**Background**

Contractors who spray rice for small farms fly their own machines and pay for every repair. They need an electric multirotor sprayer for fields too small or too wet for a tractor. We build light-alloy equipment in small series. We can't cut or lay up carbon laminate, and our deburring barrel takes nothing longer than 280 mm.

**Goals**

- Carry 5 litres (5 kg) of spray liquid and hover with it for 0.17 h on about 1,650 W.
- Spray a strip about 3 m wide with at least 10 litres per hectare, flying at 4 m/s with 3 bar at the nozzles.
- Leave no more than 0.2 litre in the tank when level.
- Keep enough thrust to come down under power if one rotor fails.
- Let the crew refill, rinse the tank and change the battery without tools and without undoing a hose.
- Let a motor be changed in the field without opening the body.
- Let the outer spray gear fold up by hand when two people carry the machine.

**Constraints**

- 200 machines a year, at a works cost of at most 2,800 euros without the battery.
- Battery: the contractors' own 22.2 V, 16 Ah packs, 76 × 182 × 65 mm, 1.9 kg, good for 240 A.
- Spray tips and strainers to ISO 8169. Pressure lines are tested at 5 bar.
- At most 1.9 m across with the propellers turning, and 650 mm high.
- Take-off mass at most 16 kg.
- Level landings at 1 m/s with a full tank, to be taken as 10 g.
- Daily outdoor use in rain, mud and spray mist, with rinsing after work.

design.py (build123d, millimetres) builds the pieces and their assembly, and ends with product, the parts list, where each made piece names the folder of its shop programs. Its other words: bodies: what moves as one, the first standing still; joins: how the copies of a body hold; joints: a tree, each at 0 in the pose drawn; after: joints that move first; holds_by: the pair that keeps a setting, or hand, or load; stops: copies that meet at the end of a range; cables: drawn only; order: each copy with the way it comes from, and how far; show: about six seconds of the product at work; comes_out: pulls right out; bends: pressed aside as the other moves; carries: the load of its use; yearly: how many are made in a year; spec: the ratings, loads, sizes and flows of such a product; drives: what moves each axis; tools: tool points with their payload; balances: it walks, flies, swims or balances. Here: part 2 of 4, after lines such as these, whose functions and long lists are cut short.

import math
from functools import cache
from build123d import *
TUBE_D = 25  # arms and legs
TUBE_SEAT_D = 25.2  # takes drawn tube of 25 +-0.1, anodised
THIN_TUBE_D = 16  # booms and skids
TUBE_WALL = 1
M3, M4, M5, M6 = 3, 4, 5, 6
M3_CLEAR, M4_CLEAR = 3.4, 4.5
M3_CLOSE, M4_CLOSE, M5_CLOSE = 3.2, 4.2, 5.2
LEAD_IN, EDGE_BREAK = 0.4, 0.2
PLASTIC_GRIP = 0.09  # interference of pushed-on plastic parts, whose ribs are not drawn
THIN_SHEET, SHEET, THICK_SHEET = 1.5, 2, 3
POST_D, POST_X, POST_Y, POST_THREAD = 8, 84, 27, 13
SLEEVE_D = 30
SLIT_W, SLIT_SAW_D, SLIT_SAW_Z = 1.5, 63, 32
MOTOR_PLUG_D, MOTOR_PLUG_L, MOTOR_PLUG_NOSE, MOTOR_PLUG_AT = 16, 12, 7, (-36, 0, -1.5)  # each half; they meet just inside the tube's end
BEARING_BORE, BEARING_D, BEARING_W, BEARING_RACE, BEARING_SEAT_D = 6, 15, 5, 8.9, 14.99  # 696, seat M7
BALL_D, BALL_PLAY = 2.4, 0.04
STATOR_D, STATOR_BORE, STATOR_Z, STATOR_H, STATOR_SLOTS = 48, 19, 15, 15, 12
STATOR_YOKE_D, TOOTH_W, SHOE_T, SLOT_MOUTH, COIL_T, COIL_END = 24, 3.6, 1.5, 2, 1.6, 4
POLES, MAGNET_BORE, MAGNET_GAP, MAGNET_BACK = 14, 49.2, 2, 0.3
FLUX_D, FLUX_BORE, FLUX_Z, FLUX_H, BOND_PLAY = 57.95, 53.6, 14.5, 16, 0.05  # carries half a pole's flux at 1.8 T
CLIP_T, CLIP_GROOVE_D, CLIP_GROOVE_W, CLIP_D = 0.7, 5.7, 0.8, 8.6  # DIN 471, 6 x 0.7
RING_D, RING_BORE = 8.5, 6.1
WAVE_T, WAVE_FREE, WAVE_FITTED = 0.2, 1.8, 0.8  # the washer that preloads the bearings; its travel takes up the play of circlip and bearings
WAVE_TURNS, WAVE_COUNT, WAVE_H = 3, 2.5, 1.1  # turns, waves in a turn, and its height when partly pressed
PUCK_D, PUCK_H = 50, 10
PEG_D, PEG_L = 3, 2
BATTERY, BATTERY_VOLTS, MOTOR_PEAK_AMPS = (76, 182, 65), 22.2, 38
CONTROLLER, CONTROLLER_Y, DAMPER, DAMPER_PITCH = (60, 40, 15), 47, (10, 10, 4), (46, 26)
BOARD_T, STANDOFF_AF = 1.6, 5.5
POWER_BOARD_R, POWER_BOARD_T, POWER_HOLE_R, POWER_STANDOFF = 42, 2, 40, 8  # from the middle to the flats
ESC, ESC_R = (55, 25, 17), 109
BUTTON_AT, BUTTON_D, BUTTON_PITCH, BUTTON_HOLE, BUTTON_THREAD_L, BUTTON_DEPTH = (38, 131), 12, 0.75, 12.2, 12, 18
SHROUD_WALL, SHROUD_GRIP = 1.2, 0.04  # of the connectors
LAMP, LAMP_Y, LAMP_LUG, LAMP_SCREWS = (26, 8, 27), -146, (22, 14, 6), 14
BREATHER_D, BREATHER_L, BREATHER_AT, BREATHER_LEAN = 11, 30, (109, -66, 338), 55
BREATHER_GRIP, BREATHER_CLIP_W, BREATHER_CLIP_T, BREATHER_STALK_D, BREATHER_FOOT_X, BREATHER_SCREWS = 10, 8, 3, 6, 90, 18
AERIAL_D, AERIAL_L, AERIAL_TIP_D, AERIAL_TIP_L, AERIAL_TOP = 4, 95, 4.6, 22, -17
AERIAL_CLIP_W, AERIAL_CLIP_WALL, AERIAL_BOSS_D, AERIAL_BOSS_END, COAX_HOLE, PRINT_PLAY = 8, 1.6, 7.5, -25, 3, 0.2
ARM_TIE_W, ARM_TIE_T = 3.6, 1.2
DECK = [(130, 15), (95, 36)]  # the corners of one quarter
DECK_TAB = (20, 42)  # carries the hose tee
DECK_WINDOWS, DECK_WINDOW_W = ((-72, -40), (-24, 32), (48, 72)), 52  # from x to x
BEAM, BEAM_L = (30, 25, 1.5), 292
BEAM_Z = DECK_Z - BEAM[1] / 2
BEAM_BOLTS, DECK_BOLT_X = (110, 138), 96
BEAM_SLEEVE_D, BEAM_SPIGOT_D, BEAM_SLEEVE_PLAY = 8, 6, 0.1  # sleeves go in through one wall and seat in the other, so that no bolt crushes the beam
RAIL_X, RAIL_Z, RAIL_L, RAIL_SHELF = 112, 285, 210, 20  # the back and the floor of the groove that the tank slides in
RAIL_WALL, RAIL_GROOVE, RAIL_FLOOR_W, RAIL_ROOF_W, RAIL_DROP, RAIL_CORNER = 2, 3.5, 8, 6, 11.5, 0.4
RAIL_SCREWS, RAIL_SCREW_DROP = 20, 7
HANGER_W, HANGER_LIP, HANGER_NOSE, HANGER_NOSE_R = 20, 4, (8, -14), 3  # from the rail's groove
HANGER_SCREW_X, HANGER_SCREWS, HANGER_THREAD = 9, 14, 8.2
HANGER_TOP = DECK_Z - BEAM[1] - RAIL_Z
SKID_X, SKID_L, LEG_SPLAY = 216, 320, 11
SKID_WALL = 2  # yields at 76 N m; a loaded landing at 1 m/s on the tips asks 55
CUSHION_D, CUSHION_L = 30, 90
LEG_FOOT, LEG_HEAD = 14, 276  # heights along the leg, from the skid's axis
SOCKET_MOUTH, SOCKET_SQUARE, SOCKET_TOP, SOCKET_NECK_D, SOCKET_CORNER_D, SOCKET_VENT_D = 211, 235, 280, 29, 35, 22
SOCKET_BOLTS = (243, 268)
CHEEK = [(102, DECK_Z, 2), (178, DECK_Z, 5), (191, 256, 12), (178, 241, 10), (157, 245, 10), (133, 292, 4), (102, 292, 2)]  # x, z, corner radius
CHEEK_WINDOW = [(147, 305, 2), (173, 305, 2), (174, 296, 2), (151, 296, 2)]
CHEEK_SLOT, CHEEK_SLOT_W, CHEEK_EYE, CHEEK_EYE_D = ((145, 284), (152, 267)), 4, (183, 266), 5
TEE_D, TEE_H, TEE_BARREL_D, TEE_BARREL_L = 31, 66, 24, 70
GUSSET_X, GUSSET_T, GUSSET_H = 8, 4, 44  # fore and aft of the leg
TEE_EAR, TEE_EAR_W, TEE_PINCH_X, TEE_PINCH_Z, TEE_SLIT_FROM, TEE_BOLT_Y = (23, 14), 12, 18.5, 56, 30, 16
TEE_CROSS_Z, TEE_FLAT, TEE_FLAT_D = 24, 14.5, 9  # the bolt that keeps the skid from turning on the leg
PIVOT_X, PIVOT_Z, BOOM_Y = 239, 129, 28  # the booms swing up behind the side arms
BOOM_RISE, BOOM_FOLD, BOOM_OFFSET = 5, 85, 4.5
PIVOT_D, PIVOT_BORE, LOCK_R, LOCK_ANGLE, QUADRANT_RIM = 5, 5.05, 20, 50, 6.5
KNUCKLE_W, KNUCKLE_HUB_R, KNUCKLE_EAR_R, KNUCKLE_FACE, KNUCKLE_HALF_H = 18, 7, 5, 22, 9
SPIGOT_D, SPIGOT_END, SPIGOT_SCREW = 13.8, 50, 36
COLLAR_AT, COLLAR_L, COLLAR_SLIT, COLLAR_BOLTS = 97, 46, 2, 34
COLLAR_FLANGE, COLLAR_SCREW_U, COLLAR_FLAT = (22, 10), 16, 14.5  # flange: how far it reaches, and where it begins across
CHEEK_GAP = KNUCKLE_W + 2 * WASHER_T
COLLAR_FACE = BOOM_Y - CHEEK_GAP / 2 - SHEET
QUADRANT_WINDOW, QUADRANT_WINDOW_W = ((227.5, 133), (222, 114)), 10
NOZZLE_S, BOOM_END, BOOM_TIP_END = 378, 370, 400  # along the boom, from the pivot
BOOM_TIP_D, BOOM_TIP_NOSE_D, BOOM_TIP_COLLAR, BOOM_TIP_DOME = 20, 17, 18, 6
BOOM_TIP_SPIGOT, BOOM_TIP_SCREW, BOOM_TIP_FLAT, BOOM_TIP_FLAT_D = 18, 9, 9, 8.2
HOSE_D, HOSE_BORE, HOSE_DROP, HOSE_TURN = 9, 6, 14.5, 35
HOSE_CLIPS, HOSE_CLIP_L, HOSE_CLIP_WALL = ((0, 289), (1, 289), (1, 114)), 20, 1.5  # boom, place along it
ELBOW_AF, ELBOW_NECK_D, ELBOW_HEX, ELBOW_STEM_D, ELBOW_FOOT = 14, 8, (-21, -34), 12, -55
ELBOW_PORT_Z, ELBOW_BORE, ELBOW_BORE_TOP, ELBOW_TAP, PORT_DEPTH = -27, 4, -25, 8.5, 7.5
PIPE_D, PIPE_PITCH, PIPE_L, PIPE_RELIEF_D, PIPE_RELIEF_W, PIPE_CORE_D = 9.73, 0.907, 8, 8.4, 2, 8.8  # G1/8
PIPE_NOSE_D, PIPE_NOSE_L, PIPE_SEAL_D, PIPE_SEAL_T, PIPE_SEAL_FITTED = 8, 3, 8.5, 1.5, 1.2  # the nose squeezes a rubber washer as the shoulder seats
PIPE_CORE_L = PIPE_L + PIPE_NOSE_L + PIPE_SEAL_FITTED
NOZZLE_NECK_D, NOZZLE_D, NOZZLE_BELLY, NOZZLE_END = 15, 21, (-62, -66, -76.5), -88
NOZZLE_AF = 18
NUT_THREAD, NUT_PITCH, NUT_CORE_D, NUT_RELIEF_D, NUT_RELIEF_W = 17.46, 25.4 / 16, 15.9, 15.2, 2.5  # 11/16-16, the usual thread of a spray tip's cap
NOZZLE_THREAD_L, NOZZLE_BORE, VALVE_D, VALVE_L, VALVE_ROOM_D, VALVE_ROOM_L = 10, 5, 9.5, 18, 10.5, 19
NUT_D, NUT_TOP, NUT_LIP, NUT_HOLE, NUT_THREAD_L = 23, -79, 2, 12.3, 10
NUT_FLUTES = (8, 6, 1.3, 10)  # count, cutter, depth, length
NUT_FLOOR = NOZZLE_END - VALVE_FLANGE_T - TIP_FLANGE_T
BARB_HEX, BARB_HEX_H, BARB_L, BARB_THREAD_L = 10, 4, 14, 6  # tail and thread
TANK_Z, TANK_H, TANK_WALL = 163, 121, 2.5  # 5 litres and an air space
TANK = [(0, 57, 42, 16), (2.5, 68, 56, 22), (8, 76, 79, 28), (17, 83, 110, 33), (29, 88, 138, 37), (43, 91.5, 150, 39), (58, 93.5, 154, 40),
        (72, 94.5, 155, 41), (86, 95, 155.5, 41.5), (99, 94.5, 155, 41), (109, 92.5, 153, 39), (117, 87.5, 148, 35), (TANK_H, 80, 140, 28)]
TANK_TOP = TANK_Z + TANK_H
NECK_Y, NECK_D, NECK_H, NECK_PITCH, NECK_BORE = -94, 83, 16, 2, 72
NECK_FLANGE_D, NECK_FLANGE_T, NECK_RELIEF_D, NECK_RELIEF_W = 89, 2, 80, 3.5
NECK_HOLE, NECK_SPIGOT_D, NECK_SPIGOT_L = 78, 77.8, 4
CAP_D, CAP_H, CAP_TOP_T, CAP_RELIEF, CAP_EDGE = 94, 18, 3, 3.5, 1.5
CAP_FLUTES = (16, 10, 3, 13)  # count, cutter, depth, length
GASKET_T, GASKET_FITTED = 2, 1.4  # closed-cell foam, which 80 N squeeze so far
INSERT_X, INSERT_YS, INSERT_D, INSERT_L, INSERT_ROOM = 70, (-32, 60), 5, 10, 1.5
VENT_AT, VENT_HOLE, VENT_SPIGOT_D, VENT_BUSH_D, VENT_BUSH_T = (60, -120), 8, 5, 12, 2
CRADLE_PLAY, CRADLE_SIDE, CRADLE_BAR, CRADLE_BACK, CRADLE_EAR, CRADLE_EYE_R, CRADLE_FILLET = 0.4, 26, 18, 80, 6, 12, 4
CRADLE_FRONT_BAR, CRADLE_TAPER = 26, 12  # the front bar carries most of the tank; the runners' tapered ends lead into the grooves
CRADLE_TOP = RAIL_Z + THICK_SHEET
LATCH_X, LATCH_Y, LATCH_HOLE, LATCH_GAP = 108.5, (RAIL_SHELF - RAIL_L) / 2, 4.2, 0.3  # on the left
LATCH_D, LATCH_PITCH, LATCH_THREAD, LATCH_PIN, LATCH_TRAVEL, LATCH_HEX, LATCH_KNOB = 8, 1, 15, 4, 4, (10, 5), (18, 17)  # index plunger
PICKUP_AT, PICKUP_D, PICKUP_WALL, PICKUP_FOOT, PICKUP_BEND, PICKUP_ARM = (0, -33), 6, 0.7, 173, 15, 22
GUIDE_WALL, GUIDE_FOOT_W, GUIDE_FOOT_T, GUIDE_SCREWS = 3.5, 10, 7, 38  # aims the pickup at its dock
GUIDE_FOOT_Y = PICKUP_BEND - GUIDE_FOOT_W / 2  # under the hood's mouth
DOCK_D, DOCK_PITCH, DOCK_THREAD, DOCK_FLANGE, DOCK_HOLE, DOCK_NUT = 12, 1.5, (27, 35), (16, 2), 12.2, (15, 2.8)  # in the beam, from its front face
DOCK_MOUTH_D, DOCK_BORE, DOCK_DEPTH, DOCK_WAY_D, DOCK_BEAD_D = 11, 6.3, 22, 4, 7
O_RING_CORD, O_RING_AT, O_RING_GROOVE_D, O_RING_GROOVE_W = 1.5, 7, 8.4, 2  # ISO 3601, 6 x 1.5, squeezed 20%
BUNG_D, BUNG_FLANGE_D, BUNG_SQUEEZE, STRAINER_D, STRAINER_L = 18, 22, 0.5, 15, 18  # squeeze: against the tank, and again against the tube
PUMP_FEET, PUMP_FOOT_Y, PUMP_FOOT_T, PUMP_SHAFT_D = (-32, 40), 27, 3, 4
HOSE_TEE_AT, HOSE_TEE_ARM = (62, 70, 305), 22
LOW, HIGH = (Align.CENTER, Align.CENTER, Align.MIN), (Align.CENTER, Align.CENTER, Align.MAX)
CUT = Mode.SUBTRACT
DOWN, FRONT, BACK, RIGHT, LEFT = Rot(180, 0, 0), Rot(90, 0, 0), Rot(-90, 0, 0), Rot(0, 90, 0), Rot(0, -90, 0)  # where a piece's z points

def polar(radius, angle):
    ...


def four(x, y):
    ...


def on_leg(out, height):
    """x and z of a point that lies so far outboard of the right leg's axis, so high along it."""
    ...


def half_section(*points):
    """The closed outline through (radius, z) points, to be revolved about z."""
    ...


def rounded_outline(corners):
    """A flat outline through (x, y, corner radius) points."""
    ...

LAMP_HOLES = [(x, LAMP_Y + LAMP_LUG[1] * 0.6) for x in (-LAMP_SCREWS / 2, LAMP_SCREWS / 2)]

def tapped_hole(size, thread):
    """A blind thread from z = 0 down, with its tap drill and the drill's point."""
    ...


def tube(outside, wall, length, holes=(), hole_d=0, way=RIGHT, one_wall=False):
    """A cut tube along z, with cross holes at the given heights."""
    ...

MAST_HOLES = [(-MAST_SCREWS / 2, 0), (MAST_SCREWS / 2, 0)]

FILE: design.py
def make_aerial_clip():
    """A ring on the arm, which runs along x; the aerial hangs in the boss, and its lead leaves sideways."""
    with BuildPart() as clip:
        Cylinder(TUBE_D / 2 + AERIAL_CLIP_WALL, AERIAL_CLIP_W, rotation=(0, 90, 0))
        Cylinder(AERIAL_BOSS_D / 2, -AERIAL_BOSS_END, align=HIGH)
        Cylinder((TUBE_D + PRINT_PLAY) / 2, AERIAL_CLIP_W, rotation=(0, 90, 0), mode=CUT)
        with Locations((0, 0, AERIAL_TOP)):
            Cylinder((AERIAL_D + PRINT_PLAY) / 2, AERIAL_L, align=HIGH, mode=CUT)
        with Locations(Pos(0, 0, AERIAL_TOP - COAX_HOLE / 2) * LEFT):
            Cylinder(COAX_HOLE / 2, AERIAL_CLIP_W, align=LOW, mode=CUT)
    return clip.part


BREATHER_PLACE = Pos(*BREATHER_AT) * Rot(0, BREATHER_LEAN, 0)
BREATHER_FOOT = Pos(BREATHER_FOOT_X, INSERT_YS[0], CRADLE_TOP)


def make_breather_clip():
    """A stalk on the tank's cradle, so that breather and hose leave with the tank; z = 0 is the cradle's top."""
    on_breather = BREATHER_FOOT.inverse() * BREATHER_PLACE * Pos(0, 0, BREATHER_GRIP)
    root, head = Vector(0, 0, BREATHER_CLIP_T), (on_breather * Pos(0, BREATHER_D / 2, 0)).position
    with BuildPart() as clip:
        with BuildSketch():
            SlotCenterToCenter(BREATHER_SCREWS, BREATHER_CLIP_W + 2)
            with GridLocations(BREATHER_SCREWS, 0, 2, 1):
                Circle(M3_CLEAR / 2, mode=CUT)
        extrude(amount=BREATHER_CLIP_T)
        with BuildSketch(Plane.XY.offset(root.Z)):
            Circle(BREATHER_STALK_D / 2)
        extrude(amount=(head - root).length, dir=head - root)
        with Locations(on_breather):
            Cylinder(BREATHER_D / 2 + BREATHER_CLIP_T, BREATHER_CLIP_W)
            Cylinder((BREATHER_D + PRINT_PLAY) / 2, BREATHER_L, mode=CUT)
    return clip.part


# ================================================================ Landing gear

HANGER_HOLES = [(way * (RAIL_X + HANGER_SCREW_X), y) for way in (1, -1) for y in (-HANGER_SCREWS / 2, HANGER_SCREWS / 2)]
DECK_BOLTS = [(DECK_BOLT_X, 0), (-DECK_BOLT_X, 0)]
PUMP_HOLES = [(x, y) for x in PUMP_FEET for y in (-PUMP_FOOT_Y, PUMP_FOOT_Y)]
CHEEK_HOLES = [*[(x, BEAM_Z) for x in BEAM_BOLTS], *[on_leg(0, h) for h in SOCKET_BOLTS]]


def make_deck():
    (tip_x, tip_y), (side_x, side_y) = DECK
    left, right, back = HOSE_TEE_AT[0] - DECK_TAB[0] / 2, HOSE_TEE_AT[0] + DECK_TAB[0] / 2, side_y + DECK_TAB[1]
    corners = [(tip_x, tip_y), (side_x, side_y), (right, side_y), (right, back), (left, back), (left, side_y), (-side_x, side_y), (-tip_x, tip_y),
               (-tip_x, -tip_y), (-side_x, -side_y), (side_x, -side_y), (tip_x, -tip_y)]
    with BuildPart() as deck:
        with BuildSketch():
            add(rounded_outline([(x, y, 6) for x, y in corners]))
            for start, end in DECK_WINDOWS:
                with Locations(((start + end) / 2, 0)):
                    RectangleRounded(end - start, DECK_WINDOW_W, 6, mode=CUT)
            with Locations(*four(POST_X, POST_Y), *HANGER_HOLES, *DECK_BOLTS):
                Circle(M4_CLEAR / 2, mode=CUT)
            with Locations(*PUMP_HOLES, HOSE_TEE_AT[:2]):
                Circle(M3_CLEAR / 2, mode=CUT)
        extrude(amount=THICK_SHEET)
    return deck.part


HANGER_SLEEVES = [Pos(x, y, BEAM[1] / 2) for x, y in HANGER_HOLES + DECK_BOLTS]  # the faces that they go in at, from the beam's middle
CHEEK_SLEEVES = [Pos(way * x, -BEAM[0] / 2, 0) * FRONT for way in (1, -1) for x in BEAM_BOLTS]


def make_cross_beam():
    width, height, wall = BEAM
    with BuildPart() as beam:
        with BuildSketch(Plane.YZ):
            Rectangle(width, height)
            Rectangle(width - 2 * wall, height - 2 * wall, mode=CUT)
        extrude(amount=BEAM_L / 2, both=True)
        with Locations(*HANGER_SLEEVES, *CHEEK_SLEEVES):
            Cylinder((BEAM_SLEEVE_D + BEAM_SLEEVE_PLAY) / 2, wall, align=HIGH, mode=CUT)
            Cylinder((BEAM_SPIGOT_D + BEAM_SLEEVE_PLAY) / 2, width, align=HIGH, mode=CUT)
        Cylinder(DOCK_HOLE / 2, width, rotation=(90, 0, 0), mode=CUT)
    return beam.part


def sleeve_side(length):
    """From the spigot's end up to the face that the sleeve goes in at, z = 0."""
    spigot, body, shoulder = BEAM_SPIGOT_D / 2, BEAM_SLEEVE_D / 2, BEAM[2] - length
    return [(spigot - LEAD_IN, -length), (spigot, LEAD_IN - length), (spigot, shoulder), (body - EDGE_BREAK, shoulder), (body, shoulder + EDGE_BREAK), (body, 0)]


def beam_sleeve(length):
    with BuildPart() as sleeve:
        revolve(half_section((M4_CLOSE / 2, -length), *sleeve_side(length), (M4_CLOSE / 2, 0)), Axis.Z)
    return sleeve.part


def make_hanger_sleeve():
    return beam_sleeve(BEAM[1])


def make_cheek_sleeve():
    return beam_sleeve(BEAM[0])


RAIL_HOLES = [(-RAIL_SCREW_DROP, z) for z in (-RAIL_SCREWS / 2, RAIL_SCREWS / 2)]


def hanger_section():
    return rounded_outline([(RAIL_WALL, HANGER_TOP, RAIL_CORNER), (HANGER_W, HANGER_TOP, RAIL_CORNER), (HANGER_W, HANGER_TOP - HANGER_LIP, HANGER_NOSE_R),
                            (*HANGER_NOSE, HANGER_NOSE_R), (RAIL_WALL, HANGER_NOSE[1], RAIL_CORNER)])


def make_rail_hanger():
    """It has the rail's origin, and holds the rail from outboard, so that the groove is free."""
    with BuildPart() as hanger:
        extrude(hanger_section(), BEAM[0] / 2, both=True)
        with Locations(*[Pos(HANGER_SCREW_X, HANGER_TOP, z) * BACK for z in (-HANGER_SCREWS / 2, HANGER_SCREWS / 2)]):
            add(tapped_hole(M4, HANGER_THREAD), mode=CUT)
        with Locations(*[Pos(0, y, z) * RIGHT for y, z in RAIL_HOLES]):
            Cylinder(M4 / 2, HANGER_W, align=LOW, mode=CUT)
    return hanger.part


def rail_section():
    """The groove opens toward -x; the origin is its lower corner."""
    roof = RAIL_GROOVE + RAIL_WALL
    corners = [(0, 0), (-RAIL_FLOOR_W, 0), (-RAIL_FLOOR_W, -RAIL_WALL), (0, -RAIL_WALL), (0, -RAIL_DROP), (RAIL_WALL, -RAIL_DROP), (RAIL_WALL, roof),
               (-RAIL_ROOF_W, roof), (-RAIL_ROOF_W, RAIL_GROOVE), (0, RAIL_GROOVE)]
    return rounded_outline([(x, y, RAIL_CORNER) for x, y in corners])


LATCH_HOLES = [(LATCH_X - RAIL_X, 0, z) for z in (LATCH_Y, -LATCH_Y)]


def make_rail():
    """It runs along z, and serves either side. Each end is cut down to a shelf, on which the cradle is laid before it is pushed in."""
    with BuildPart() as rail:
        extrude(rail_section(), RAIL_L / 2, both=True)
        with Locations(*LATCH_HOLES):
            Box(2 * RAIL_FLOOR_W, RAIL_DROP, RAIL_SHELF, align=(Align.CENTER, Align.MIN, Align.CENTER), mode=CUT)
            Cylinder(LATCH_HOLE / 2, 3 * RAIL_WALL, rotation=(90, 0, 0), mode=CUT)
        with Locations(*[Pos(0, y, z) * RIGHT for y, z in RAIL_HOLES]):
            Cylinder(M4_CLOSE / 2, RAIL_WALL, align=LOW, mode=CUT)
    return rail.part


def make_leg_cheek():
    with BuildPart() as cheek:
        with BuildSketch():
            add(rounded_outline(CHEEK))
            add(rounded_outline(CHEEK_WINDOW), mode=CUT)
            SlotArc(Edge.make_line(*CHEEK_SLOT), CHEEK_SLOT_W, mode=CUT)
            with Locations(CHEEK_EYE):
                Circle(CHEEK_EYE_D / 2, mode=CUT)
            with Locations(*CHEEK_HOLES):
                Circle(M4_CLOSE / 2, mode=CUT)
        extrude(amount=SHEET)
    return cheek.part


SOCKET_OUTSIDE = [(SOCKET_NECK_D / 2 - LEAD_IN, SOCKET_MOUTH), (SOCKET_NECK_D / 2, SOCKET_MOUTH + LEAD_IN), (SOCKET_NECK_D / 2, SOCKET_SQUARE - 3), (SOCKET_CORNER_D / 2, SOCKET_SQUARE)]
SOCKET_INSIDE = [(TUBE_SEAT_D / 2 + LEAD_IN, SOCKET_MOUTH), (TUBE_SEAT_D / 2, SOCKET_MOUTH + LEAD_IN), (TUBE_SEAT_D / 2, LEG_HEAD), (SOCKET_VENT_D / 2, LEG_HEAD)]


def make_leg_socket():
    with BuildPart() as socket:
        revolve(half_section(*SOCKET_OUTSIDE, (SOCKET_CORNER_D / 2, SOCKET_TOP), (SOCKET_VENT_D / 2, SOCKET_TOP), *SOCKET_INSIDE[::-1]), Axis.Z)
        Box(BEAM[0], BEAM[0], SOCKET_TOP, align=LOW, mode=Mode.INTERSECT)  # the flats lie between the cheeks
        with Locations(*[Pos(0, 0, h) * FRONT for h in SOCKET_BOLTS]):
            Cylinder(M4_CLOSE / 2, BEAM[0], mode=CUT)
    return socket.part


COLLAR_BOLT_H = COLLAR_AT + COLLAR_BOLTS / 2


def make_leg_tube():
    with BuildPart() as leg:
        add(tube(TUBE_D, TUBE_WALL, LEG_HEAD - LEG_FOOT, [h - LEG_FOOT for h in (TEE_CROSS_Z, *SOCKET_BOLTS)], M4_CLOSE, FRONT))
        with Locations(Pos(0, 0, COLLAR_BOLT_H - LEG_FOOT) * RIGHT):
            Cylinder(M4_CLOSE / 2, 2 * TUBE_D, mode=CUT)
    return leg.part


def make_skid_tee():
    """The leg stands along z, the skid runs along y."""
    heel, toe = TEE_BARREL_L / 2 - 2, TEE_BARREL_D / 2 - 1
    with BuildPart() as tee:
        Cylinder(TEE_BARREL_D / 2, TEE_BARREL_L, rotation=(90, 0, 0))
        chamfer(tee.edges().filter_by(GeomType.CIRCLE), 1)
        revolve(half_section((0, 0), (TEE_BARREL_D / 2 - 1, 0), (TEE_D / 2, LEG_FOOT), (TEE_D / 2, TEE_H - 1), (TEE_D / 2 - 1, TEE_H), (0, TEE_H)), Axis.Z)
        with BuildSketch(*[Plane.YZ.offset(x - GUSSET_T / 2) for x in (-GUSSET_X, GUSSET_X)]):
            Polygon((-heel, 0), (heel, 0), (heel, toe), (TUBE_D / 2 - 1, GUSSET_H), (1 - TUBE_D / 2, GUSSET_H), (-heel, toe), align=None)
        extrude(amount=GUSSET_T)
        with BuildSketch(Plane.XZ):
            with Locations((0, TEE_PINCH_Z)):
                RectangleRounded(*TEE_EAR, 3, align=(Align.MIN, Align.CENTER))
        extrude(amount=TEE_EAR_W / 2, both=True)
        bore = (TUBE_D + PRINT_PLAY) / 2
        revolve(half_section((0, LEG_FOOT), (bore, LEG_FOOT), (bore, TEE_H - 0.6), (bore + 0.6, TEE_H), (0, TEE_H)), Axis.Z, mode=CUT)
        Cylinder((THIN_TUBE_D + PRINT_PLAY) / 2, TEE_BARREL_L, rotation=(90, 0, 0), mode=CUT)
        with Locations((0, 0, TEE_SLIT_FROM)):
            Box(TEE_D, SLIT_W, TEE_H, align=(Align.MIN, Align.CENTER, Align.MIN), mode=CUT)
        with Locations(Pos(TEE_PINCH_X, 0, TEE_PINCH_Z) * FRONT):
            Cylinder(M3_CLEAR / 2, TEE_D, mode=CUT)
        with Locations(Pos(0, TEE_BOLT_Y, 0) * RIGHT):
            Cylinder(M3_CLEAR / 2, TEE_D, mode=CUT)
        with Locations(Pos(0, 0, TEE_CROSS_Z) * FRONT):
            Cylinder(M4_CLEAR / 2, TEE_D, mode=CUT)
        with Locations(Pos(0, -TEE_FLAT, TEE_CROSS_Z) * FRONT, Pos(0, TEE_FLAT, TEE_CROSS_Z) * BACK):
            Cylinder(TEE_FLAT_D / 2, TEE_D, align=LOW, mode=CUT)
    return tee.part


def make_skid_tube():
    return tube(THIN_TUBE_D, SKID_WALL, SKID_L, [SKID_L / 2 + TEE_BOLT_Y], M3_CLOSE)


def make_cushion():
    return tube(CUSHION_D, (CUSHION_D - THIN_TUBE_D) / 2, CUSHION_L)


# ================================================================ Booms and nozzles

def collar_section():
    """A ring with flats for its bolt and a flange for the cheeks."""
    with BuildSketch() as section:
        Circle(SLEEVE_D / 2)
        Rectangle(2 * COLLAR_FLAT, SLEEVE_D, mode=Mode.INTERSECT)
        with Locations((0, COLLAR_FLANGE[1])):
            Rectangle(COLLAR_FLANGE[0], COLLAR_FACE - COLLAR_FLANGE[1], align=Align.MIN)
        fillet(section.vertices().filter_by_position(Axis.X, COLLAR_FLAT + 1, SLEEVE_D), 1)
        Circle(TUBE_SEAT_D / 2, mode=CUT)
    return section.sketch


def make_boom_collar():
    """The same piece serves both legs, turned end for end."""
    with BuildPart() as collar:
        extrude(collar_section(), COLLAR_L / 2, both=True)
        Box(COLLAR_SLIT, SLEEVE_D, COLLAR_L, align=(Align.CENTER, Align.MAX, Align.CENTER), mode=CUT)
        for z in (-COLLAR_BOLTS / 2, COLLAR_BOLTS / 2):
            with Locations(Pos(0, 0, z) * RIGHT):
                Cylinder(M4_CLOSE / 2, SLEEVE_D, mode=CUT)
            with Locations(Pos(COLLAR_SCREW_U, COLLAR_FACE, z) * BACK):
                Cylinder(M4 / 2, COLLAR_FACE - COLLAR_FLANGE[1], align=HIGH, mode=CUT)
    return collar.part


def from_pivot(x, z):
    return x - PIVOT_X, z - PIVOT_Z


QUADRANT_HOLES = [from_pivot(*on_leg(COLLAR_SCREW_U, COLLAR_AT + h)) for h in (COLLAR_BOLTS / 2, -COLLAR_BOLTS / 2)]


def make_boom_cheek():
    """The quadrant, about the pivot. The ends of its slot are the boom's stops."""
    upper, lower = QUADRANT_HOLES
    first, last = BOOM_RISE + LOCK_ANGLE, BOOM_RISE + LOCK_ANGLE + BOOM_FOLD
    with BuildPart() as cheek:
        with BuildSketch() as flat:
            with BuildLine(mode=Mode.PRIVATE) as track:
                CenterArc((0, 0), LOCK_R, first, BOOM_FOLD)
            SlotArc(track.edge(), 2 * QUADRANT_RIM)
            web = [polar(LOCK_R, first), polar(LOCK_R, last), upper, lower, (0, 0)]
            Polygon(*web[:1], polar(LOCK_R, (first + last) / 2), *web[1:], align=None)
            for a, b in zip(web[1:], web[2:] + web[:1]):
                SlotArc(Edge.make_line(a, b), 2 * QUADRANT_RIM, mode=Mode.ADD)
            SlotArc(track.edge(), M5_CLOSE, mode=CUT)
            SlotArc(Edge.make_line(*[from_pivot(*p) for p in QUADRANT_WINDOW]), QUADRANT_WINDOW_W, mode=CUT)
            Circle(M5_CLOSE / 2, mode=CUT)
            with Locations(*QUADRANT_HOLES):
                Circle(M4_CLOSE / 2, mode=CUT)
        extrude(amount=SHEET)
    return cheek.part


LOCK_AT = polar(LOCK_R, LOCK_ANGLE)


def knuckle_outline():
    with BuildSketch() as outline:
        with BuildLine():
            heel = CenterArc((0, 0), KNUCKLE_HUB_R, 135, 140)
            ear = CenterArc(LOCK_AT, KNUCKLE_EAR_R, 55, 80)
            Line(ear @ 1, heel @ 0)
            Polyline(heel @ 1, (KNUCKLE_FACE, BOOM_OFFSET - KNUCKLE_HALF_H), (KNUCKLE_FACE, BOOM_OFFSET + KNUCKLE_HALF_H + 1.5), ear @ 0)
        make_face()
    return outline.sketch


def make_boom_knuckle():
    """The pivot runs along z, the boom along x."""
    with BuildPart() as knuckle:
        extrude(knuckle_outline(), KNUCKLE_W / 2, both=True)
        with Locations(Pos(KNUCKLE_FACE, BOOM_OFFSET, 0) * RIGHT):
            Cylinder(SPIGOT_D / 2, SPIGOT_END - KNUCKLE_FACE, align=LOW)
        chamfer(knuckle.faces().sort_by(Axis.X)[-1].edges(), 2 * LEAD_IN)
        Cylinder(PIVOT_BORE / 2, KNUCKLE_W, mode=CUT)
        with Locations(LOCK_AT):
            Cylinder(M5 / 2, KNUCKLE_W, mode=CUT)
        with Locations(Pos(SPIGOT_SCREW, BOOM_OFFSET, 0) * FRONT):
            Cylinder(M3 / 2, 2 * SPIGOT_D, mode=CUT)
    return knuckle.part


def make_boom_tube():
    with BuildPart() as boom:
        add(tube(THIN_TUBE_D, TUBE_WALL, BOOM_END - KNUCKLE_FACE, [BOOM_END - BOOM_TIP_SCREW - KNUCKLE_FACE], M3_CLOSE, one_wall=True))
        with Locations(Pos(0, 0, SPIGOT_SCREW - KNUCKLE_FACE) * LEFT):
            Cylinder(M3_CLOSE / 2, THIN_TUBE_D, align=LOW, mode=CUT)
    return boom.part


TIP_SHOULDER, TIP_NOSE = BOOM_END - NOZZLE_S, BOOM_TIP_END - NOZZLE_S
TIP_ROOT = TIP_SHOULDER - BOOM_TIP_SPIGOT
BOOM_TIP_OUTSIDE = [(BOOM_TIP_NOSE_D / 2, TIP_NOSE - BOOM_TIP_DOME), (BOOM_TIP_NOSE_D / 2, TIP_SHOULDER + BOOM_TIP_COLLAR + 1.5), (BOOM_TIP_D / 2, TIP_SHOULDER + BOOM_TIP_COLLAR)]
BOOM_TIP_PLUG = [(SPIGOT_D / 2 - 2 * LEAD_IN, TIP_ROOT), (SPIGOT_D / 2, TIP_ROOT + 2 * LEAD_IN), (SPIGOT_D / 2, TIP_SHOULDER), (BOOM_TIP_D / 2 - LEAD_IN, TIP_SHOULDER), (BOOM_TIP_D / 2, TIP_SHOULDER + LEAD_IN)]


def make_boom_tip():
    """It plugs the boom, which runs along z. The nozzle's screw clamps through solid metal, between two spot faces at z = 0."""
    with BuildPart() as tip:
        revolve(half_section((0, TIP_NOSE), (BOOM_TIP_NOSE_D / 2, TIP_NOSE), *BOOM_TIP_OUTSIDE[1:], *BOOM_TIP_PLUG[::-1], (0, TIP_ROOT)), Axis.Z)
        fillet(tip.faces().sort_by(Axis.Z)[-1].edges(), BOOM_TIP_DOME)
        Cylinder(M4_CLOSE / 2, 2 * BOOM_TIP_D, rotation=(0, 90, 0), mode=CUT)
        with Locations(Pos(BOOM_TIP_FLAT, 0, 0) * RIGHT, Pos(-BOOM_TIP_FLAT, 0, 0) * LEFT):
            Cylinder(BOOM_TIP_FLAT_D / 2, BOOM_TIP_D, align=LOW, mode=CUT)
        with Locations(Pos(0, 0, TIP_SHOULDER - BOOM_TIP_SCREW) * RIGHT):
            Cylinder(M3 / 2, 2 * SPIGOT_D, mode=CUT)
    return tip.part


def make_hose_clip():
    with BuildPart() as clip:
        with BuildSketch():
            Circle(THIN_TUBE_D / 2 + HOSE_CLIP_WALL)
            with Locations((HOSE_DROP / 2, 0)):
                SlotCenterToCenter(HOSE_DROP, HOSE_D + 2 * HOSE_CLIP_WALL + PRINT_PLAY)
            Circle((THIN_TUBE_D + PRINT_PLAY) / 2, mode=CUT)
            with Locations((HOSE_DROP, 0)):
                Circle((HOSE_D + PRINT_PLAY) / 2, mode=CUT)
        extrude(amount=HOSE_CLIP_L / 2, both=True)
    return clip.part


ELBOW_TOP, PIPE_END, ELBOW_END = -BOOM_TIP_FLAT, ELBOW_FOOT - PIPE_L, ELBOW_FOOT - PIPE_L - PIPE_NOSE_L
HEX_CORNER = ELBOW_AF / 2 / math.cos(math.radians(30))
ELBOW_NECK = [(ELBOW_NECK_D / 2 - LEAD_IN, ELBOW_TOP), (ELBOW_NECK_D / 2, ELBOW_TOP - LEAD_IN), (ELBOW_NECK_D / 2, ELBOW_HEX[0] + 2), (ELBOW_AF / 2 + 2, ELBOW_HEX[0] - 1)]
ELBOW_STEM = [(PIPE_NOSE_D / 2 - EDGE_BREAK, ELBOW_END), (PIPE_NOSE_D / 2, ELBOW_END + EDGE_BREAK), (PIPE_NOSE_D / 2, PIPE_END - 0.5), (PIPE_D / 2, PIPE_END + 0.4),
              (PIPE_D / 2, ELBOW_FOOT), (ELBOW_STEM_D / 2, ELBOW_FOOT), (ELBOW_STEM_D / 2, ELBOW_HEX[1] - 1), (ELBOW_AF / 2 + 2, ELBOW_HEX[1] + 1)]


def make_nozzle_elbow():
    with BuildPart() as elbow:
        bore = ELBOW_BORE / 2
        revolve(half_section((0, ELBOW_TOP), *ELBOW_NECK, *ELBOW_STEM[::-1], (bore, ELBOW_END), (bore, ELBOW_BORE_TOP), (0, ELBOW_BORE_TOP + 0.6 * bore)), Axis.Z)
        with BuildSketch():
            RegularPolygon(HEX_CORNER, 6)
        extrude(amount=ELBOW_END, mode=Mode.INTERSECT)
        with BuildSketch(Plane.XY.offset(ELBOW_FOOT)):
            Circle(PIPE_D / 2 + 1)
            Circle(PIPE_RELIEF_D / 2, mode=CUT)
        extrude(amount=-PIPE_RELIEF_W, mode=CUT)
        with Locations((0, 0, ELBOW_TOP)):
            add(tapped_hole(M4, ELBOW_TAP), mode=CUT)
        with Locations(Pos(0, -ELBOW_AF / 2, ELBOW_PORT_Z) * FRONT):
            add(tapped_hole(M6, PORT_DEPTH), mode=CUT)
    return elbow.part


NOZZLE_TOP_SIDE = [(NOZZLE_NECK_D / 2 - LEAD_IN, ELBOW_FOOT), (NOZZLE_NECK_D / 2, ELBOW_FOOT - LEAD_IN), (NOZZLE_NECK_D / 2, NOZZLE_BELLY[0]), (NOZZLE_D / 2, NOZZLE_BELLY[1])]
NOZZLE_UNDERSIDE = [(NUT_THREAD / 2 - 1, NOZZLE_END), (NUT_THREAD / 2, NOZZLE_END + 1), (NUT_THREAD / 2, NOZZLE_BELLY[2]), (NOZZLE_D / 2 - LEAD_IN, NOZZLE_BELLY[2]), (NOZZLE_D / 2, NOZZLE_BELLY[2] + LEAD_IN)]


def make_nozzle_body():
    with BuildPart() as body:
        revolve(half_section((0, ELBOW_FOOT), *NOZZLE_TOP_SIDE, *NOZZLE_UNDERSIDE[::-1], (0, NOZZLE_END)), Axis.Z)
        with Locations((0, 0, ELBOW_FOOT)):
            Cylinder(PIPE_D / 2, NOZZLE_THREAD_L, align=HIGH, mode=CUT)
            Cylinder(PIPE_CORE_D / 2, PIPE_CORE_L, align=HIGH, mode=CUT)
            Cylinder(NOZZLE_BORE / 2, ELBOW_FOOT - NOZZLE_END, align=HIGH, mode=CUT)
        with Locations((0, 0, NOZZLE_END)):
            Cylinder(VALVE_ROOM_D / 2, VALVE_ROOM_L, align=LOW, mode=CUT)
        with BuildSketch(Plane.XY.offset(NOZZLE_BELLY[2])):
            Circle(NUT_THREAD / 2 + 1)
            Circle(NUT_RELIEF_D / 2, mode=CUT)
        extrude(amount=-NUT_RELIEF_W, mode=CUT)
        Box(2 * NOZZLE_D, NOZZLE_AF, -NOZZLE_END, align=HIGH, mode=Mode.INTERSECT)  # flats for finger and thumb, or a spanner
    return body.part

def flutes(diameter, count, cutter, depth, length):
    """What a cutter takes out of a rim, from z = 0 down."""
    with BuildPart() as cuts:
        with PolarLocations((diameter + cutter) / 2 - depth, count):
            Cylinder(cutter / 2, length, align=HIGH)
    return cuts.part


def make_nozzle_nut():
    with BuildPart() as nut:
        with Locations((0, 0, NUT_TOP)):
            Cylinder(NUT_D / 2, NUT_TOP - NUT_FLOOR + NUT_LIP, align=HIGH)
            chamfer(nut.edges().filter_by(GeomType.CIRCLE), LEAD_IN)
            add(flutes(NUT_D, *NUT_FLUTES), mode=CUT)
            Cylinder(NUT_THREAD / 2, NUT_THREAD_L, align=HIGH, mode=CUT)
            Cylinder(NUT_CORE_D / 2, NUT_TOP - NUT_FLOOR, align=HIGH, mode=CUT)
            Cylinder(NUT_HOLE / 2, NUT_D, align=HIGH, mode=CUT)
    return nut.part


# ================================================================ Tank

@cache
def tank_form(inset=0):
    """The tank as a solid, so much smaller all round."""
    with BuildPart() as form:
        for k, (z, half_w, half_l, corner) in enumerate(TANK):
            below, above = TANK[max(k - 1, 0)], TANK[min(k + 1, len(TANK) - 1)]
            side, end = (math.atan2(above[n] - below[n], above[0] - below[0]) for n in (1, 2))
            upward, lengthwise = inset * math.sin(end), inset * math.cos(end)
            inward = (inset - upward * math.sin(side)) / math.cos(side)
            if k in (0, len(TANK) - 1):
                inward, lengthwise, upward = 0.2 * inset, 0.2 * inset, math.copysign(inset, side)
            with BuildSketch(Plane.XY.offset(z + upward)):
                RectangleRounded(2 * (half_w - inward), 2 * (half_l - lengthwise), corner - lengthwise)
        loft()
    return form.part


INSERTS = [(x, y) for y in INSERT_YS for x in (-INSERT_X, INSERT_X)]
INSERT_DEPTH = INSERT_L + INSERT_ROOM - (RAIL_Z - TANK_TOP)


def make_tank():
    with BuildPart() as boss:
        Cylinder(INSERT_D / 2 + TANK_WALL, INSERT_DEPTH + TANK_WALL, align=HIGH)
        fillet(boss.edges().sort_by(Axis.Z)[0], TANK_WALL)
    with BuildPart() as tank:
        add(tank_form())
        add(tank_form(TANK_WALL), mode=CUT)
        with Locations((0, 0, TANK_H)):
            with Locations(*INSERTS):
                add(boss.part)
                Cylinder(INSERT_D / 2, INSERT_DEPTH, align=HIGH, mode=CUT)
            for place, hole in ((PICKUP_AT, BUNG_D), (VENT_AT, VENT_HOLE), ((0, NECK_Y), NECK_HOLE)):
                with Locations(place):
                    Cylinder(hole / 2, 3 * TANK_WALL, mode=CUT)
    return tank.part


NECK_TOP_SIDE = [(NECK_D / 2 - 2, NECK_H), (NECK_D / 2, NECK_H - 2), (NECK_D / 2, NECK_FLANGE_T), (NECK_FLANGE_D / 2, NECK_FLANGE_T), (NECK_FLANGE_D / 2, 0)]
NECK_SPIGOT = [(NECK_SPIGOT_D / 2 - LEAD_IN, -NECK_SPIGOT_L), (NECK_SPIGOT_D / 2, LEAD_IN - NECK_SPIGOT_L), (NECK_SPIGOT_D / 2, 0)]


def make_filler_neck():
    """Its flange is spin-welded to the top of the tank."""
    with BuildPart() as neck:
        revolve(half_section((NECK_BORE / 2, NECK_H), *NECK_TOP_SIDE, *NECK_SPIGOT[::-1], (NECK_BORE / 2, -NECK_SPIGOT_L)), Axis.Z)
        with BuildSketch(Plane.XY.offset(NECK_FLANGE_T)):
            Circle(NECK_FLANGE_D / 2)
            Circle(NECK_RELIEF_D / 2, mode=CUT)
        extrude(amount=NECK_RELIEF_W, mode=CUT)
    return neck.part


CAP_TOP_SIDE = [(CAP_D / 2 - CAP_EDGE, 0), (CAP_D / 2, -CAP_EDGE)]
CAP_INSIDE = [(NECK_D / 2 + 1, -CAP_H), (NECK_D / 2, 1 - CAP_H), (NECK_D / 2, -CAP_TOP_T - CAP_RELIEF), (NECK_D / 2 + 0.5, -CAP_TOP_T - CAP_RELIEF), (NECK_D / 2 + 0.5, -CAP_TOP_T)]


def make_tank_cap():
    with BuildPart() as cap:
        revolve(half_section((0, 0), *CAP_TOP_SIDE, (CAP_D / 2, -CAP_H), *CAP_INSIDE, (0, -CAP_TOP_T)), Axis.Z)
        add(flutes(CAP_D, *CAP_FLUTES), mode=CUT)
    return cap.part


def make_cap_gasket():
    return tube(NECK_D, (NECK_D - NECK_BORE) / 2, GASKET_T)


GUIDE_HOLES = [(PICKUP_AT[0] + x, PICKUP_AT[1] + GUIDE_FOOT_Y) for x in (-GUIDE_SCREWS / 2, GUIDE_SCREWS / 2)]
CLIP_HOLES = [(BREATHER_FOOT_X + x, INSERT_YS[0]) for x in (-BREATHER_SCREWS / 2, BREATHER_SCREWS / 2)]
LATCH_AT = (-LATCH_X, LATCH_Y)


def cradle_blank():
    """Two runners, and two bars over the tank's inserts; the front bar bows round the bung. The ears stop at the ends of the grooves."""
    outer, inner, front, stop = RAIL_X - CRADLE_PLAY, RAIL_X - CRADLE_PLAY - CRADLE_SIDE, -RAIL_L / 2, RAIL_SHELF - RAIL_L / 2
    bar_front, ear = INSERT_YS[0] - CRADLE_BAR / 2, RAIL_X + CRADLE_EAR
    runner = [(inner, front, CRADLE_FILLET), (ear, front, CRADLE_FILLET), (ear, stop, 1), (outer, stop, 0), (outer, CRADLE_BACK - CRADLE_TAPER, CRADLE_FILLET),
              (outer - CRADLE_FILLET, CRADLE_BACK, 1), (inner, CRADLE_BACK, 1)]
    with BuildPart() as blank:
        with BuildSketch() as flat:
            with Locations(PICKUP_AT):
                Circle(CRADLE_EYE_R + CRADLE_FRONT_BAR)
            split(bisect_by=Plane.XZ.offset(-bar_front), keep=Keep.BOTTOM)
            with Locations((0, bar_front + CRADLE_FRONT_BAR / 2)):
                Rectangle(2 * outer, CRADLE_FRONT_BAR)
            with Locations((0, INSERT_YS[1])):
                Rectangle(2 * outer, CRADLE_BAR)
            for way in (1, -1):
                add(rounded_outline([(way * x, y, r) for x, y, r in runner]))
            fillet([v for v in flat.vertices() if abs(v.X) < outer - CRADLE_SIDE / 2 and bar_front - 1 < v.Y < CRADLE_BACK - 2 * CRADLE_FILLET], CRADLE_FILLET)
            with Locations(PICKUP_AT):
                Circle(CRADLE_EYE_R, mode=CUT)
            with Locations(*INSERTS):
                Circle(M4_CLEAR / 2, mode=CUT)
        extrude(amount=THICK_SHEET)
    return blank.part


def make_cradle():
    with BuildPart() as cradle:
        add(cradle_blank())
        with Locations(*GUIDE_HOLES, *CLIP_HOLES):
            Cylinder(M3 / 2, THICK_SHEET, align=LOW, mode=CUT)
        with Locations(LATCH_AT):
            Cylinder(LATCH_D / 2, THICK_SHEET, align=LOW, mode=CUT)
    return cradle.part


PICKUP_RISE = BEAM_Z - PICKUP_FOOT


def make_pickup_tube():
    """Its arm points aft, and enters the dock as the tank slides home."""
    with BuildPart() as pickup:
        with BuildLine(Plane.YZ):
            riser = Line((0, 0), (0, PICKUP_RISE - PICKUP_BEND))
            bend = JernArc(riser @ 1, riser % 1, PICKUP_BEND, -90)
            Line(bend @ 1, (PICKUP_BEND + PICKUP_ARM, PICKUP_RISE))
        with BuildSketch():
            Circle(PICKUP_D / 2)
            Circle(PICKUP_D / 2 - PICKUP_WALL, mode=CUT)
        sweep()
        chamfer([pickup.faces().sort_by(axis)[end].outer_wire().edge() for axis, end in ((Axis.Z, 0), (Axis.Y, -1))], LEAD_IN)
    return pickup.part


def make_pickup_guide():
    """A hood over the pickup's bend, by which the cradle's middle hangs on the docked pickup; the origin is on the riser's axis, at the cradle's top."""
    channel, centre = PICKUP_D + PRINT_PLAY, (PICKUP_BEND, BEAM_Z - PICKUP_BEND - CRADLE_TOP)
    with BuildPart() as guide:
        with BuildSketch():
            with Locations((0, GUIDE_FOOT_Y)):
                SlotCenterToCenter(GUIDE_SCREWS, GUIDE_FOOT_W)
                with GridLocations(GUIDE_SCREWS, 0, 2, 1):
                    Circle(M3_CLEAR / 2, mode=CUT)
        extrude(amount=GUIDE_FOOT_T)
        for half, mode in ((channel / 2 + GUIDE_WALL, Mode.ADD), (channel / 2, CUT)):
            with BuildSketch(Plane.YZ):
                with Locations(centre):
                    Circle(PICKUP_BEND + half)
                with Locations((PICKUP_BEND, 0)):
                    Rectangle(2 * PICKUP_BEND, 2 * PICKUP_BEND, align=(Align.MAX, Align.MIN), mode=Mode.INTERSECT)
            extrude(amount=half, both=True, mode=mode)
    return guide.part


DOCK_FRONT, DOCK_END = -DOCK_FLANGE[1], DOCK_THREAD[1] + BARB_L
DOCK_BEAD = [(HOSE_BORE / 2 - EDGE_BREAK, DOCK_END), (DOCK_BEAD_D / 2, DOCK_END - 2.5), (DOCK_BEAD_D / 2, DOCK_END - 3), (HOSE_BORE / 2, DOCK_END - 4), (HOSE_BORE / 2, DOCK_THREAD[1])]
DOCK_BODY = [(DOCK_D / 2 - 1, DOCK_THREAD[1]), (DOCK_D / 2, DOCK_THREAD[1] - 1), (DOCK_D / 2, 0), (DOCK_FLANGE[0] / 2, 0)]
DOCK_CONE_L = (DOCK_MOUTH_D - DOCK_BORE) / 2 / math.tan(math.radians(30))


def make_tank_dock():
    """A funnel and an O-ring take the pickup at one end; the pump's suction hose goes on the other."""
    inside = [(DOCK_MOUTH_D / 2, DOCK_FRONT), (DOCK_BORE / 2, DOCK_FRONT + DOCK_CONE_L), (DOCK_BORE / 2, DOCK_DEPTH), (DOCK_WAY_D / 2, DOCK_DEPTH), (DOCK_WAY_D / 2, DOCK_END)]
    with BuildPart() as dock:
        revolve(half_section(*DOCK_BEAD, *DOCK_BODY, (DOCK_FLANGE[0] / 2, DOCK_FRONT), *inside), Axis.Z)
        with Locations((0, 0, O_RING_AT)):
            Cylinder(O_RING_GROOVE_D / 2, O_RING_GROOVE_W, mode=CUT)
    return dock.part


# ================================================================ Standard parts

CAP_HEADS = {M3: (5.5, 3, 2.5), M4: (7, 4, 3)}  # ISO 4762: diameter, height, key
BUTTON_HEADS = {M3: (5.7, 1.65, 2), M4: (7.6, 2.2, 2.5)}  # ISO 7380
LOCK_NUTS = {M3: (5.5, 2.4, 4), M4: (7, 3.2, 5)}  # ISO 10511: across flats, height of the hexagon, whole height
THUMB_HEADS = {M5: (20, 4, 11.5)}  # DIN 464: diameter, disc, whole height


def hexagon(across, height, z=0):
    with BuildPart() as prism:
        with BuildSketch(Plane.XY.offset(z)):
            RegularPolygon(across / 2, 6, major_radius=False)
        extrude(amount=height)
    return prism.part


@cache
def cap_screw(size, length):
    head, height, key = CAP_HEADS[size]
    with BuildPart() as screw:
        Cylinder(head / 2, height, align=LOW)
        Cylinder(size / 2, length, align=HIGH)
        add(hexagon(key, height, 0.45 * height), mode=CUT)
    return screw.part


@cache
def button_screw(size, length):
    head, height, key = BUTTON_HEADS[size]
    with BuildPart() as screw:
        Cylinder(head / 2, height, align=LOW)
        fillet(screw.edges().sort_by(Axis.Z)[-1], 0.8 * height)
        Cylinder(size / 2, length, align=HIGH)
        add(hexagon(key, height, 0.35 * height), mode=CUT)
    return screw.part


def thumb_screw(size, length):
    head, disc, height = THUMB_HEADS[size]
    with BuildPart() as screw:
        with BuildSketch(Plane.XY.offset(height - disc)):
            Circle(head / 2)
            with PolarLocations(head / 2, 18):
                Circle(0.4, mode=CUT)
        extrude(amount=disc)
        Cylinder(size, height, align=LOW)
        Cylinder(size / 2, length, align=HIGH)
    return screw.part


PIVOT_L = CHEEK_GAP + 2 * SHEET


def make_pivot_screw():
    with BuildPart() as screw:
        revolve(half_section((0, -8), (M4 / 2, -8), (M4 / 2, 0), (PIVOT_D / 2, 0), (PIVOT_D / 2, PIVOT_L), (4.5, PIVOT_L), (4.5, PIVOT_L + 4), (0, PIVOT_L + 4)), Axis.Z)
        add(hexagon(2.5, 2, PIVOT_L + 2), mode=CUT)
    return screw.part


def nut(size, across, height, whole=0):
    with BuildPart() as part:
        add(hexagon(across, height))
        if whole:
            Cylinder(0.47 * across, whole, align=LOW)
        Cylinder(size / 2, 2 * (height + whole), mode=CUT)
    return part.part


@cache
def lock_nut(size):
    return nut(size, *LOCK_NUTS[size])


def ring(outside, bore, height):
    return tube(outside, (outside - bore) / 2, height)


def rod(diameter, length):
    with BuildPart() as part:
        Cylinder(diameter / 2, length, align=LOW)
    return part.part


def make_wave_washer():
    """Flat wire, coiled crest to crest. It stands partly pressed, and the bell presses it flatter."""
    bends, gap, steps = round(2 * WAVE_COUNT), 0.01, 6
    swing = (WAVE_H + gap) / WAVE_TURNS - WAVE_T - gap
    levels = [k // bends * (swing + WAVE_T + gap) + k % 2 * swing for k in range(bends * WAVE_TURNS)]
    heights = [(a + b) / 2 + polar((a - b) / 2, 180 * n / steps)[0] for a, b in zip(levels, levels[1:]) for n in range(steps)] + levels[-1:]
    rims = [Edge.make_spline([(*polar(d / 2, 360 * n / bends / steps), z) for n, z in enumerate(heights)]) for d in (RING_BORE, RING_D)]
    with BuildPart() as washer:
        extrude(Face.make_surface_from_curves(*rims), WAVE_T, dir=(0, 0, 1))
    return washer.part


def make_o_ring():
    with BuildPart() as o_ring:
        Torus((PICKUP_D + O_RING_CORD) / 2, O_RING_CORD / 2)
    return o_ring.part


def make_latch_body():
    with BuildPart() as body:
        Cylinder(LATCH_D / 2, LATCH_THREAD, align=HIGH)
        chamfer(body.edges().group_by(Axis.Z)[0], 0.6 * LATCH_PITCH)
        add(hexagon(*LATCH_HEX))
        Cylinder(LATCH_PIN / 2 + 0.03, 4 * LATCH_THREAD, mode=CUT)
    return body.part


def make_latch_pin():
    low, r, height = LATCH_HEX[1] + 0.3, LATCH_KNOB[0] / 2, LATCH_KNOB[1]
    with BuildPart() as pin:
        with Locations((0, 0, low)):
            Cylinder(LATCH_PIN / 2, LATCH_THREAD + LATCH_TRAVEL + low, align=HIGH)
        chamfer(pin.edges().group_by(Axis.Z)[0], 0.08 * LATCH_PIN)
        with BuildSketch(Plane.XZ):
            with BuildLine():
                neck = Spline((0.62 * r, low), (0.94 * r, low + 0.55 * height), tangents=((-0.1, 1), (1, 0.9)))
                rim = ThreePointArc(neck @ 1, (r, low + 0.65 * height), (0.93 * r, low + 0.76 * height))
                crown = Spline(rim @ 1, (0, low + height), tangents=((-0.6, 0.5), (-1, 0)))
                Polyline(crown @ 1, (0, low), neck @ 0)
            make_face()
        revolve(axis=Axis.Z)
    return pin.part


def make_bearing_outer():
    race, shield = BEARING_RACE / 2 + 0.05, BEARING_D / 2 - 1.2
    with BuildPart() as outer:
        revolve(half_section((race, 0.3), (shield, 0.3), (shield, 0), (BEARING_D / 2, 0), (BEARING_D / 2, BEARING_W), (shield, BEARING_W), (shield, BEARING_W - 0.3), (race, BEARING_W - 0.3)), Axis.Z)
        chamfer(outer.edges().filter_by(GeomType.CIRCLE).sort_by(SortBy.RADIUS)[-2:], EDGE_BREAK)
        with Locations((0, 0, BEARING_W / 2)):
            Torus((BEARING_BORE + BEARING_D) / 4, BALL_D / 2)
    return outer.part


def make_bearing_inner():
    with BuildPart() as inner:
        add(ring(BEARING_RACE, BEARING_BORE, BEARING_W))
        with Locations((0, 0, BEARING_W / 2)):
            Torus((BEARING_BORE + BEARING_D) / 4, BALL_D / 2 + BALL_PLAY, mode=CUT)
    return inner.part


def make_circlip():
    with BuildPart() as clip:
        with BuildSketch():
            with Locations((0, 0.26)):
                Circle(CLIP_D / 2 - 0.4)
            with Locations((0, -3.8)):
                RectangleRounded(6.3, 2.8, 1)
            Circle(CLIP_GROOVE_D / 2, mode=CUT)
            Rectangle(1.5, CLIP_D, align=(Align.CENTER, Align.MAX), mode=CUT)
            with Locations((-1.95, -4), (1.95, -4)):
                Circle(0.6, mode=CUT)
        extrude(amount=CLIP_T)
    return clip.part


def make_stator_stack():
    with BuildPart() as stack:
        with BuildSketch():
            Circle(STATOR_D / 2)
            Circle(STATOR_D / 2 - SHOE_T, mode=CUT)
            with PolarLocations(STATOR_D / 2, STATOR_SLOTS, 180 / STATOR_SLOTS):
                Rectangle(4 * SHOE_T, SLOT_MOUTH, mode=CUT)
            with PolarLocations(0, STATOR_SLOTS):
                Rectangle(STATOR_D / 2 - SHOE_T / 2, TOOTH_W, align=(Align.MIN, Align.CENTER))
            Circle(STATOR_YOKE_D / 2)
            Circle(STATOR_BORE / 2, mode=CUT)
        extrude(amount=STATOR_H)
    return stack.part


def make_stator_windings():
    inner, outer = STATOR_YOKE_D / 2 + COIL_T, STATOR_D / 2 - 2 * SHOE_T
    with BuildPart() as coil:
        with BuildSketch(Plane.YZ.offset(inner)):
            with Locations((0, STATOR_H / 2)):
                RectangleRounded(TOOTH_W + 2 * COIL_T, STATOR_H + 2 * COIL_END, 2.5)
                Rectangle(TOOTH_W, STATOR_H, mode=CUT)
        extrude(amount=outer - inner)
    with BuildPart() as windings:
        with Locations((0, 0, -COIL_END - 0.5)):  # the links from coil to coil
            add(ring(2 * inner + 5, 2 * inner + 2, 1.5))
        with PolarLocations(0, STATOR_SLOTS):
            add(coil.part)
    return windings.part


def make_magnet_ring():
    outside = FLUX_BORE - BOND_PLAY
    with BuildPart() as magnets:
        with BuildSketch():
            Circle(outside / 2 - MAGNET_BACK)
            with PolarLocations(MAGNET_BORE / 2, POLES):
                Rectangle(8, MAGNET_GAP, mode=CUT)
            Circle(MAGNET_BORE / 2, mode=CUT)
        extrude(amount=STATOR_H)
        add(ring(outside, outside - 2 * MAGNET_BACK, STATOR_H))
    return magnets.part


def case(size, corner):
    """A plain housing that stands on z = 0."""
    with BuildPart() as housing:
        with BuildSketch():
            RectangleRounded(*size[:2], corner)
        extrude(amount=size[2])
    return housing.part


def make_speed_controller():
    with BuildPart() as esc:
        add(case(ESC, 2))
        with Locations((6, 0, ESC[2])), GridLocations(0, 4.5, 1, 5):  # cooling ribs
            Box(ESC[0] - 20, 2.2, 4, align=HIGH, mode=CUT)
    return esc.part


def keyed_section(width, height):
    """The section of a polarised plug: two corners are cut off."""
    with BuildSketch() as section:
        Rectangle(width, height)
        chamfer(section.vertices().group_by(Axis.X)[0], height / 4)
    return section.sketch


def plug_half(width, height, length, nose, female):
    """Half a connector along z, ending at the mating face z = 0; the nose of one half enters the shroud of the other."""
    with BuildPart() as half:
        extrude(keyed_section(width, height), length, dir=(0, 0, 1 if female else -1))
        wall = SHROUD_WALL + (SHROUD_GRIP / 2 if female else 0)
        extrude(keyed_section(width - 2 * wall, height - 2 * wall), nose, dir=(0, 0, 1), mode=CUT if female else Mode.ADD)
    return half.part


def motor_plug_half(female):
    """The same for the round three-pole connector; a flat keys it."""
    nose = MOTOR_PLUG_D - 2 * SHROUD_WALL - (SHROUD_GRIP if female else 0)
    with BuildPart() as half:
        Cylinder(MOTOR_PLUG_D / 2, MOTOR_PLUG_L, align=LOW if female else HIGH)
        with BuildSketch():
            Circle(nose / 2)
            split(bisect_by=Plane.YZ.offset(nose / 2 - SHROUD_WALL), keep=Keep.BOTTOM)
        extrude(amount=MOTOR_PLUG_NOSE, mode=CUT if female else Mode.ADD)
    return half.part


def make_controller():
    with BuildPart() as controller:
        add(case(CONTROLLER, 3))
        chamfer(controller.faces().sort_by(Axis.Z)[-1].edges(), 1.5)
        with Locations((0, -CONTROLLER[1] / 2, CONTROLLER[2] / 2)), GridLocations(5, 0, 8, 1):  # keyed sockets
            Box(3.4, 3, 8, mode=CUT)
    return controller.part


def make_battery():
    with BuildPart() as battery:
        Box(*BATTERY, align=LOW)
        fillet(battery.edges().filter_by(Axis.Y), 3)
    return battery.part


def strap(width, height, breadth, thickness):
    """A band drawn tight round a bundle of this width and height, which runs along y and stands on z = 0."""
    with BuildPart() as band:
        with BuildSketch(Plane.XZ):
            with Locations((0, height / 2)):
                RectangleRounded(width + 2 * thickness, height + 2 * thickness, thickness)
                Rectangle(width, height, mode=CUT)
        extrude(amount=breadth / 2, both=True)
    return band.part


def make_arm_tie():
    """It holds thin leads under an arm that runs along x."""
    with BuildPart() as tie:
        with BuildSketch(Plane.YZ):
            for grow, mode in ((ARM_TIE_T, Mode.ADD), (0, CUT)):
                Circle(TUBE_D / 2 + grow, mode=mode)
                with Locations((0, -TUBE_D / 2 - 1)):
                    Circle(2.4 + grow, mode=mode)
        extrude(amount=ARM_TIE_W / 2, both=True)
        with Locations((0, 0, TUBE_D / 2)):
            Box(ARM_TIE_W + 2, 6, 4.5, align=LOW)
    return tie.part


def make_status_lamp():
    """Its lug lies under the upper plate; z = 0 is the plate's underside."""
    with BuildPart() as lamp:
        with BuildSketch(Plane.XZ):
            with Locations((0, THIN_SHEET)):
                RectangleRounded(LAMP[0], LAMP[2], 2.5, align=(Align.CENTER, Align.MAX))
        extrude(amount=LAMP[1])
        Box(*LAMP_LUG, align=(Align.CENTER, Align.MIN, Align.MAX))
        with Locations(*[(x, y - LAMP_Y) for x, y in LAMP_HOLES]):
            Cylinder(M3 / 2, LAMP_LUG[2], align=HIGH, mode=CUT)
    return lamp.part


def make_arming_button():
    with BuildPart() as button:
        Cylinder(BUTTON_D / 2 + 1, 1.5, align=LOW)
        chamfer(button.edges().sort_by(Axis.Z)[-1], 0.8)
        Cylinder(BUTTON_D / 2 - 1.5, 3, align=LOW)
        Cylinder(BUTTON_D / 2, BUTTON_THREAD_L, align=HIGH)
        Cylinder(BUTTON_D / 2 - 1, BUTTON_DEPTH, align=HIGH)
    return button.part


def make_antenna():
    with BuildPart() as puck:
        with BuildSketch(Plane.XZ):
            with BuildLine():
                Polyline((0, PUCK_H), (0, 0), (PUCK_D / 2 - 2, 0), (PUCK_D / 2, 2))
                Bezier((PUCK_D / 2, 2), (PUCK_D / 2, 0.7 * PUCK_H), (PUCK_D / 4, PUCK_H), (0, PUCK_H))
            make_face()
        revolve(axis=Axis.Z)
        with Locations(*MAST_HOLES):
            Cylinder(PEG_D / 2, PEG_L, align=HIGH)
    return puck.part


def grommet(hole, bore, flange_d, flange, wall, lip_d):
    """The panel's outer face lies on z = 0."""
    with BuildPart() as part:
        Cylinder(flange_d / 2, flange, align=LOW)
        with Locations((0, 0, -wall)):
            Cylinder(lip_d / 2, flange, align=HIGH)
        fillet(part.edges().filter_by(GeomType.CIRCLE), 0.4 * min(flange, lip_d - hole))
        Cylinder(hole / 2, wall, align=HIGH)
        Cylinder(bore / 2, 4 * (flange + wall), mode=CUT)
        fillet(part.edges().filter_by(GeomType.CIRCLE).filter_by(lambda rim: math.isclose(rim.radius, bore / 2)), 0.2 * flange)
    return part.part


def make_standoff():
    with BuildPart() as standoff:
        Cylinder(0.59 * STANDOFF_AF, POWER_STANDOFF, align=LOW)
        chamfer(standoff.edges().filter_by(GeomType.CIRCLE), 0.08 * STANDOFF_AF)
        with BuildSketch():
            RegularPolygon(STANDOFF_AF / 2, 6, major_radius=False, rotation=30)
        extrude(amount=POWER_STANDOFF, mode=Mode.INTERSECT)
        Cylinder(M3 / 2, POWER_STANDOFF, align=LOW, mode=CUT)
    return standoff.part


def make_tank_insert():
    with BuildPart() as insert:
        Cylinder(INSERT_D / 2, INSERT_L, align=HIGH)
        Cylinder(M4 / 2, INSERT_L, align=HIGH, mode=CUT)
    return insert.part


def make_strainer():
    with BuildPart() as strainer:
        Cylinder(STRAINER_D / 2, STRAINER_L, align=LOW)
        with Locations((0, 0, 1.5)):
            Cylinder((PICKUP_D - PLASTIC_GRIP) / 2, STRAINER_L, align=LOW, mode=CUT)
        with Locations(*[Pos(0, 0, 3.5) * Rot(0, 0, a) * RIGHT for a in (0, 60, 120)]):  # windows, covered by the mesh
            Cylinder(1.3, 2 * STRAINER_D, mode=CUT)
    return strainer.part


def barb(hose, length):
    """A hose tail along z."""
    r, step = hose / 2, length / 4
    with BuildPart() as tail:
        teeth = [p for k in (1, 2, 3) for p in ((r, k * step), (r * 1.13, k * step))]
        revolve(half_section((0, 0), (r, 0), *teeth, (r * 0.92, length), (0, length)), Axis.Z)
    return tail.part
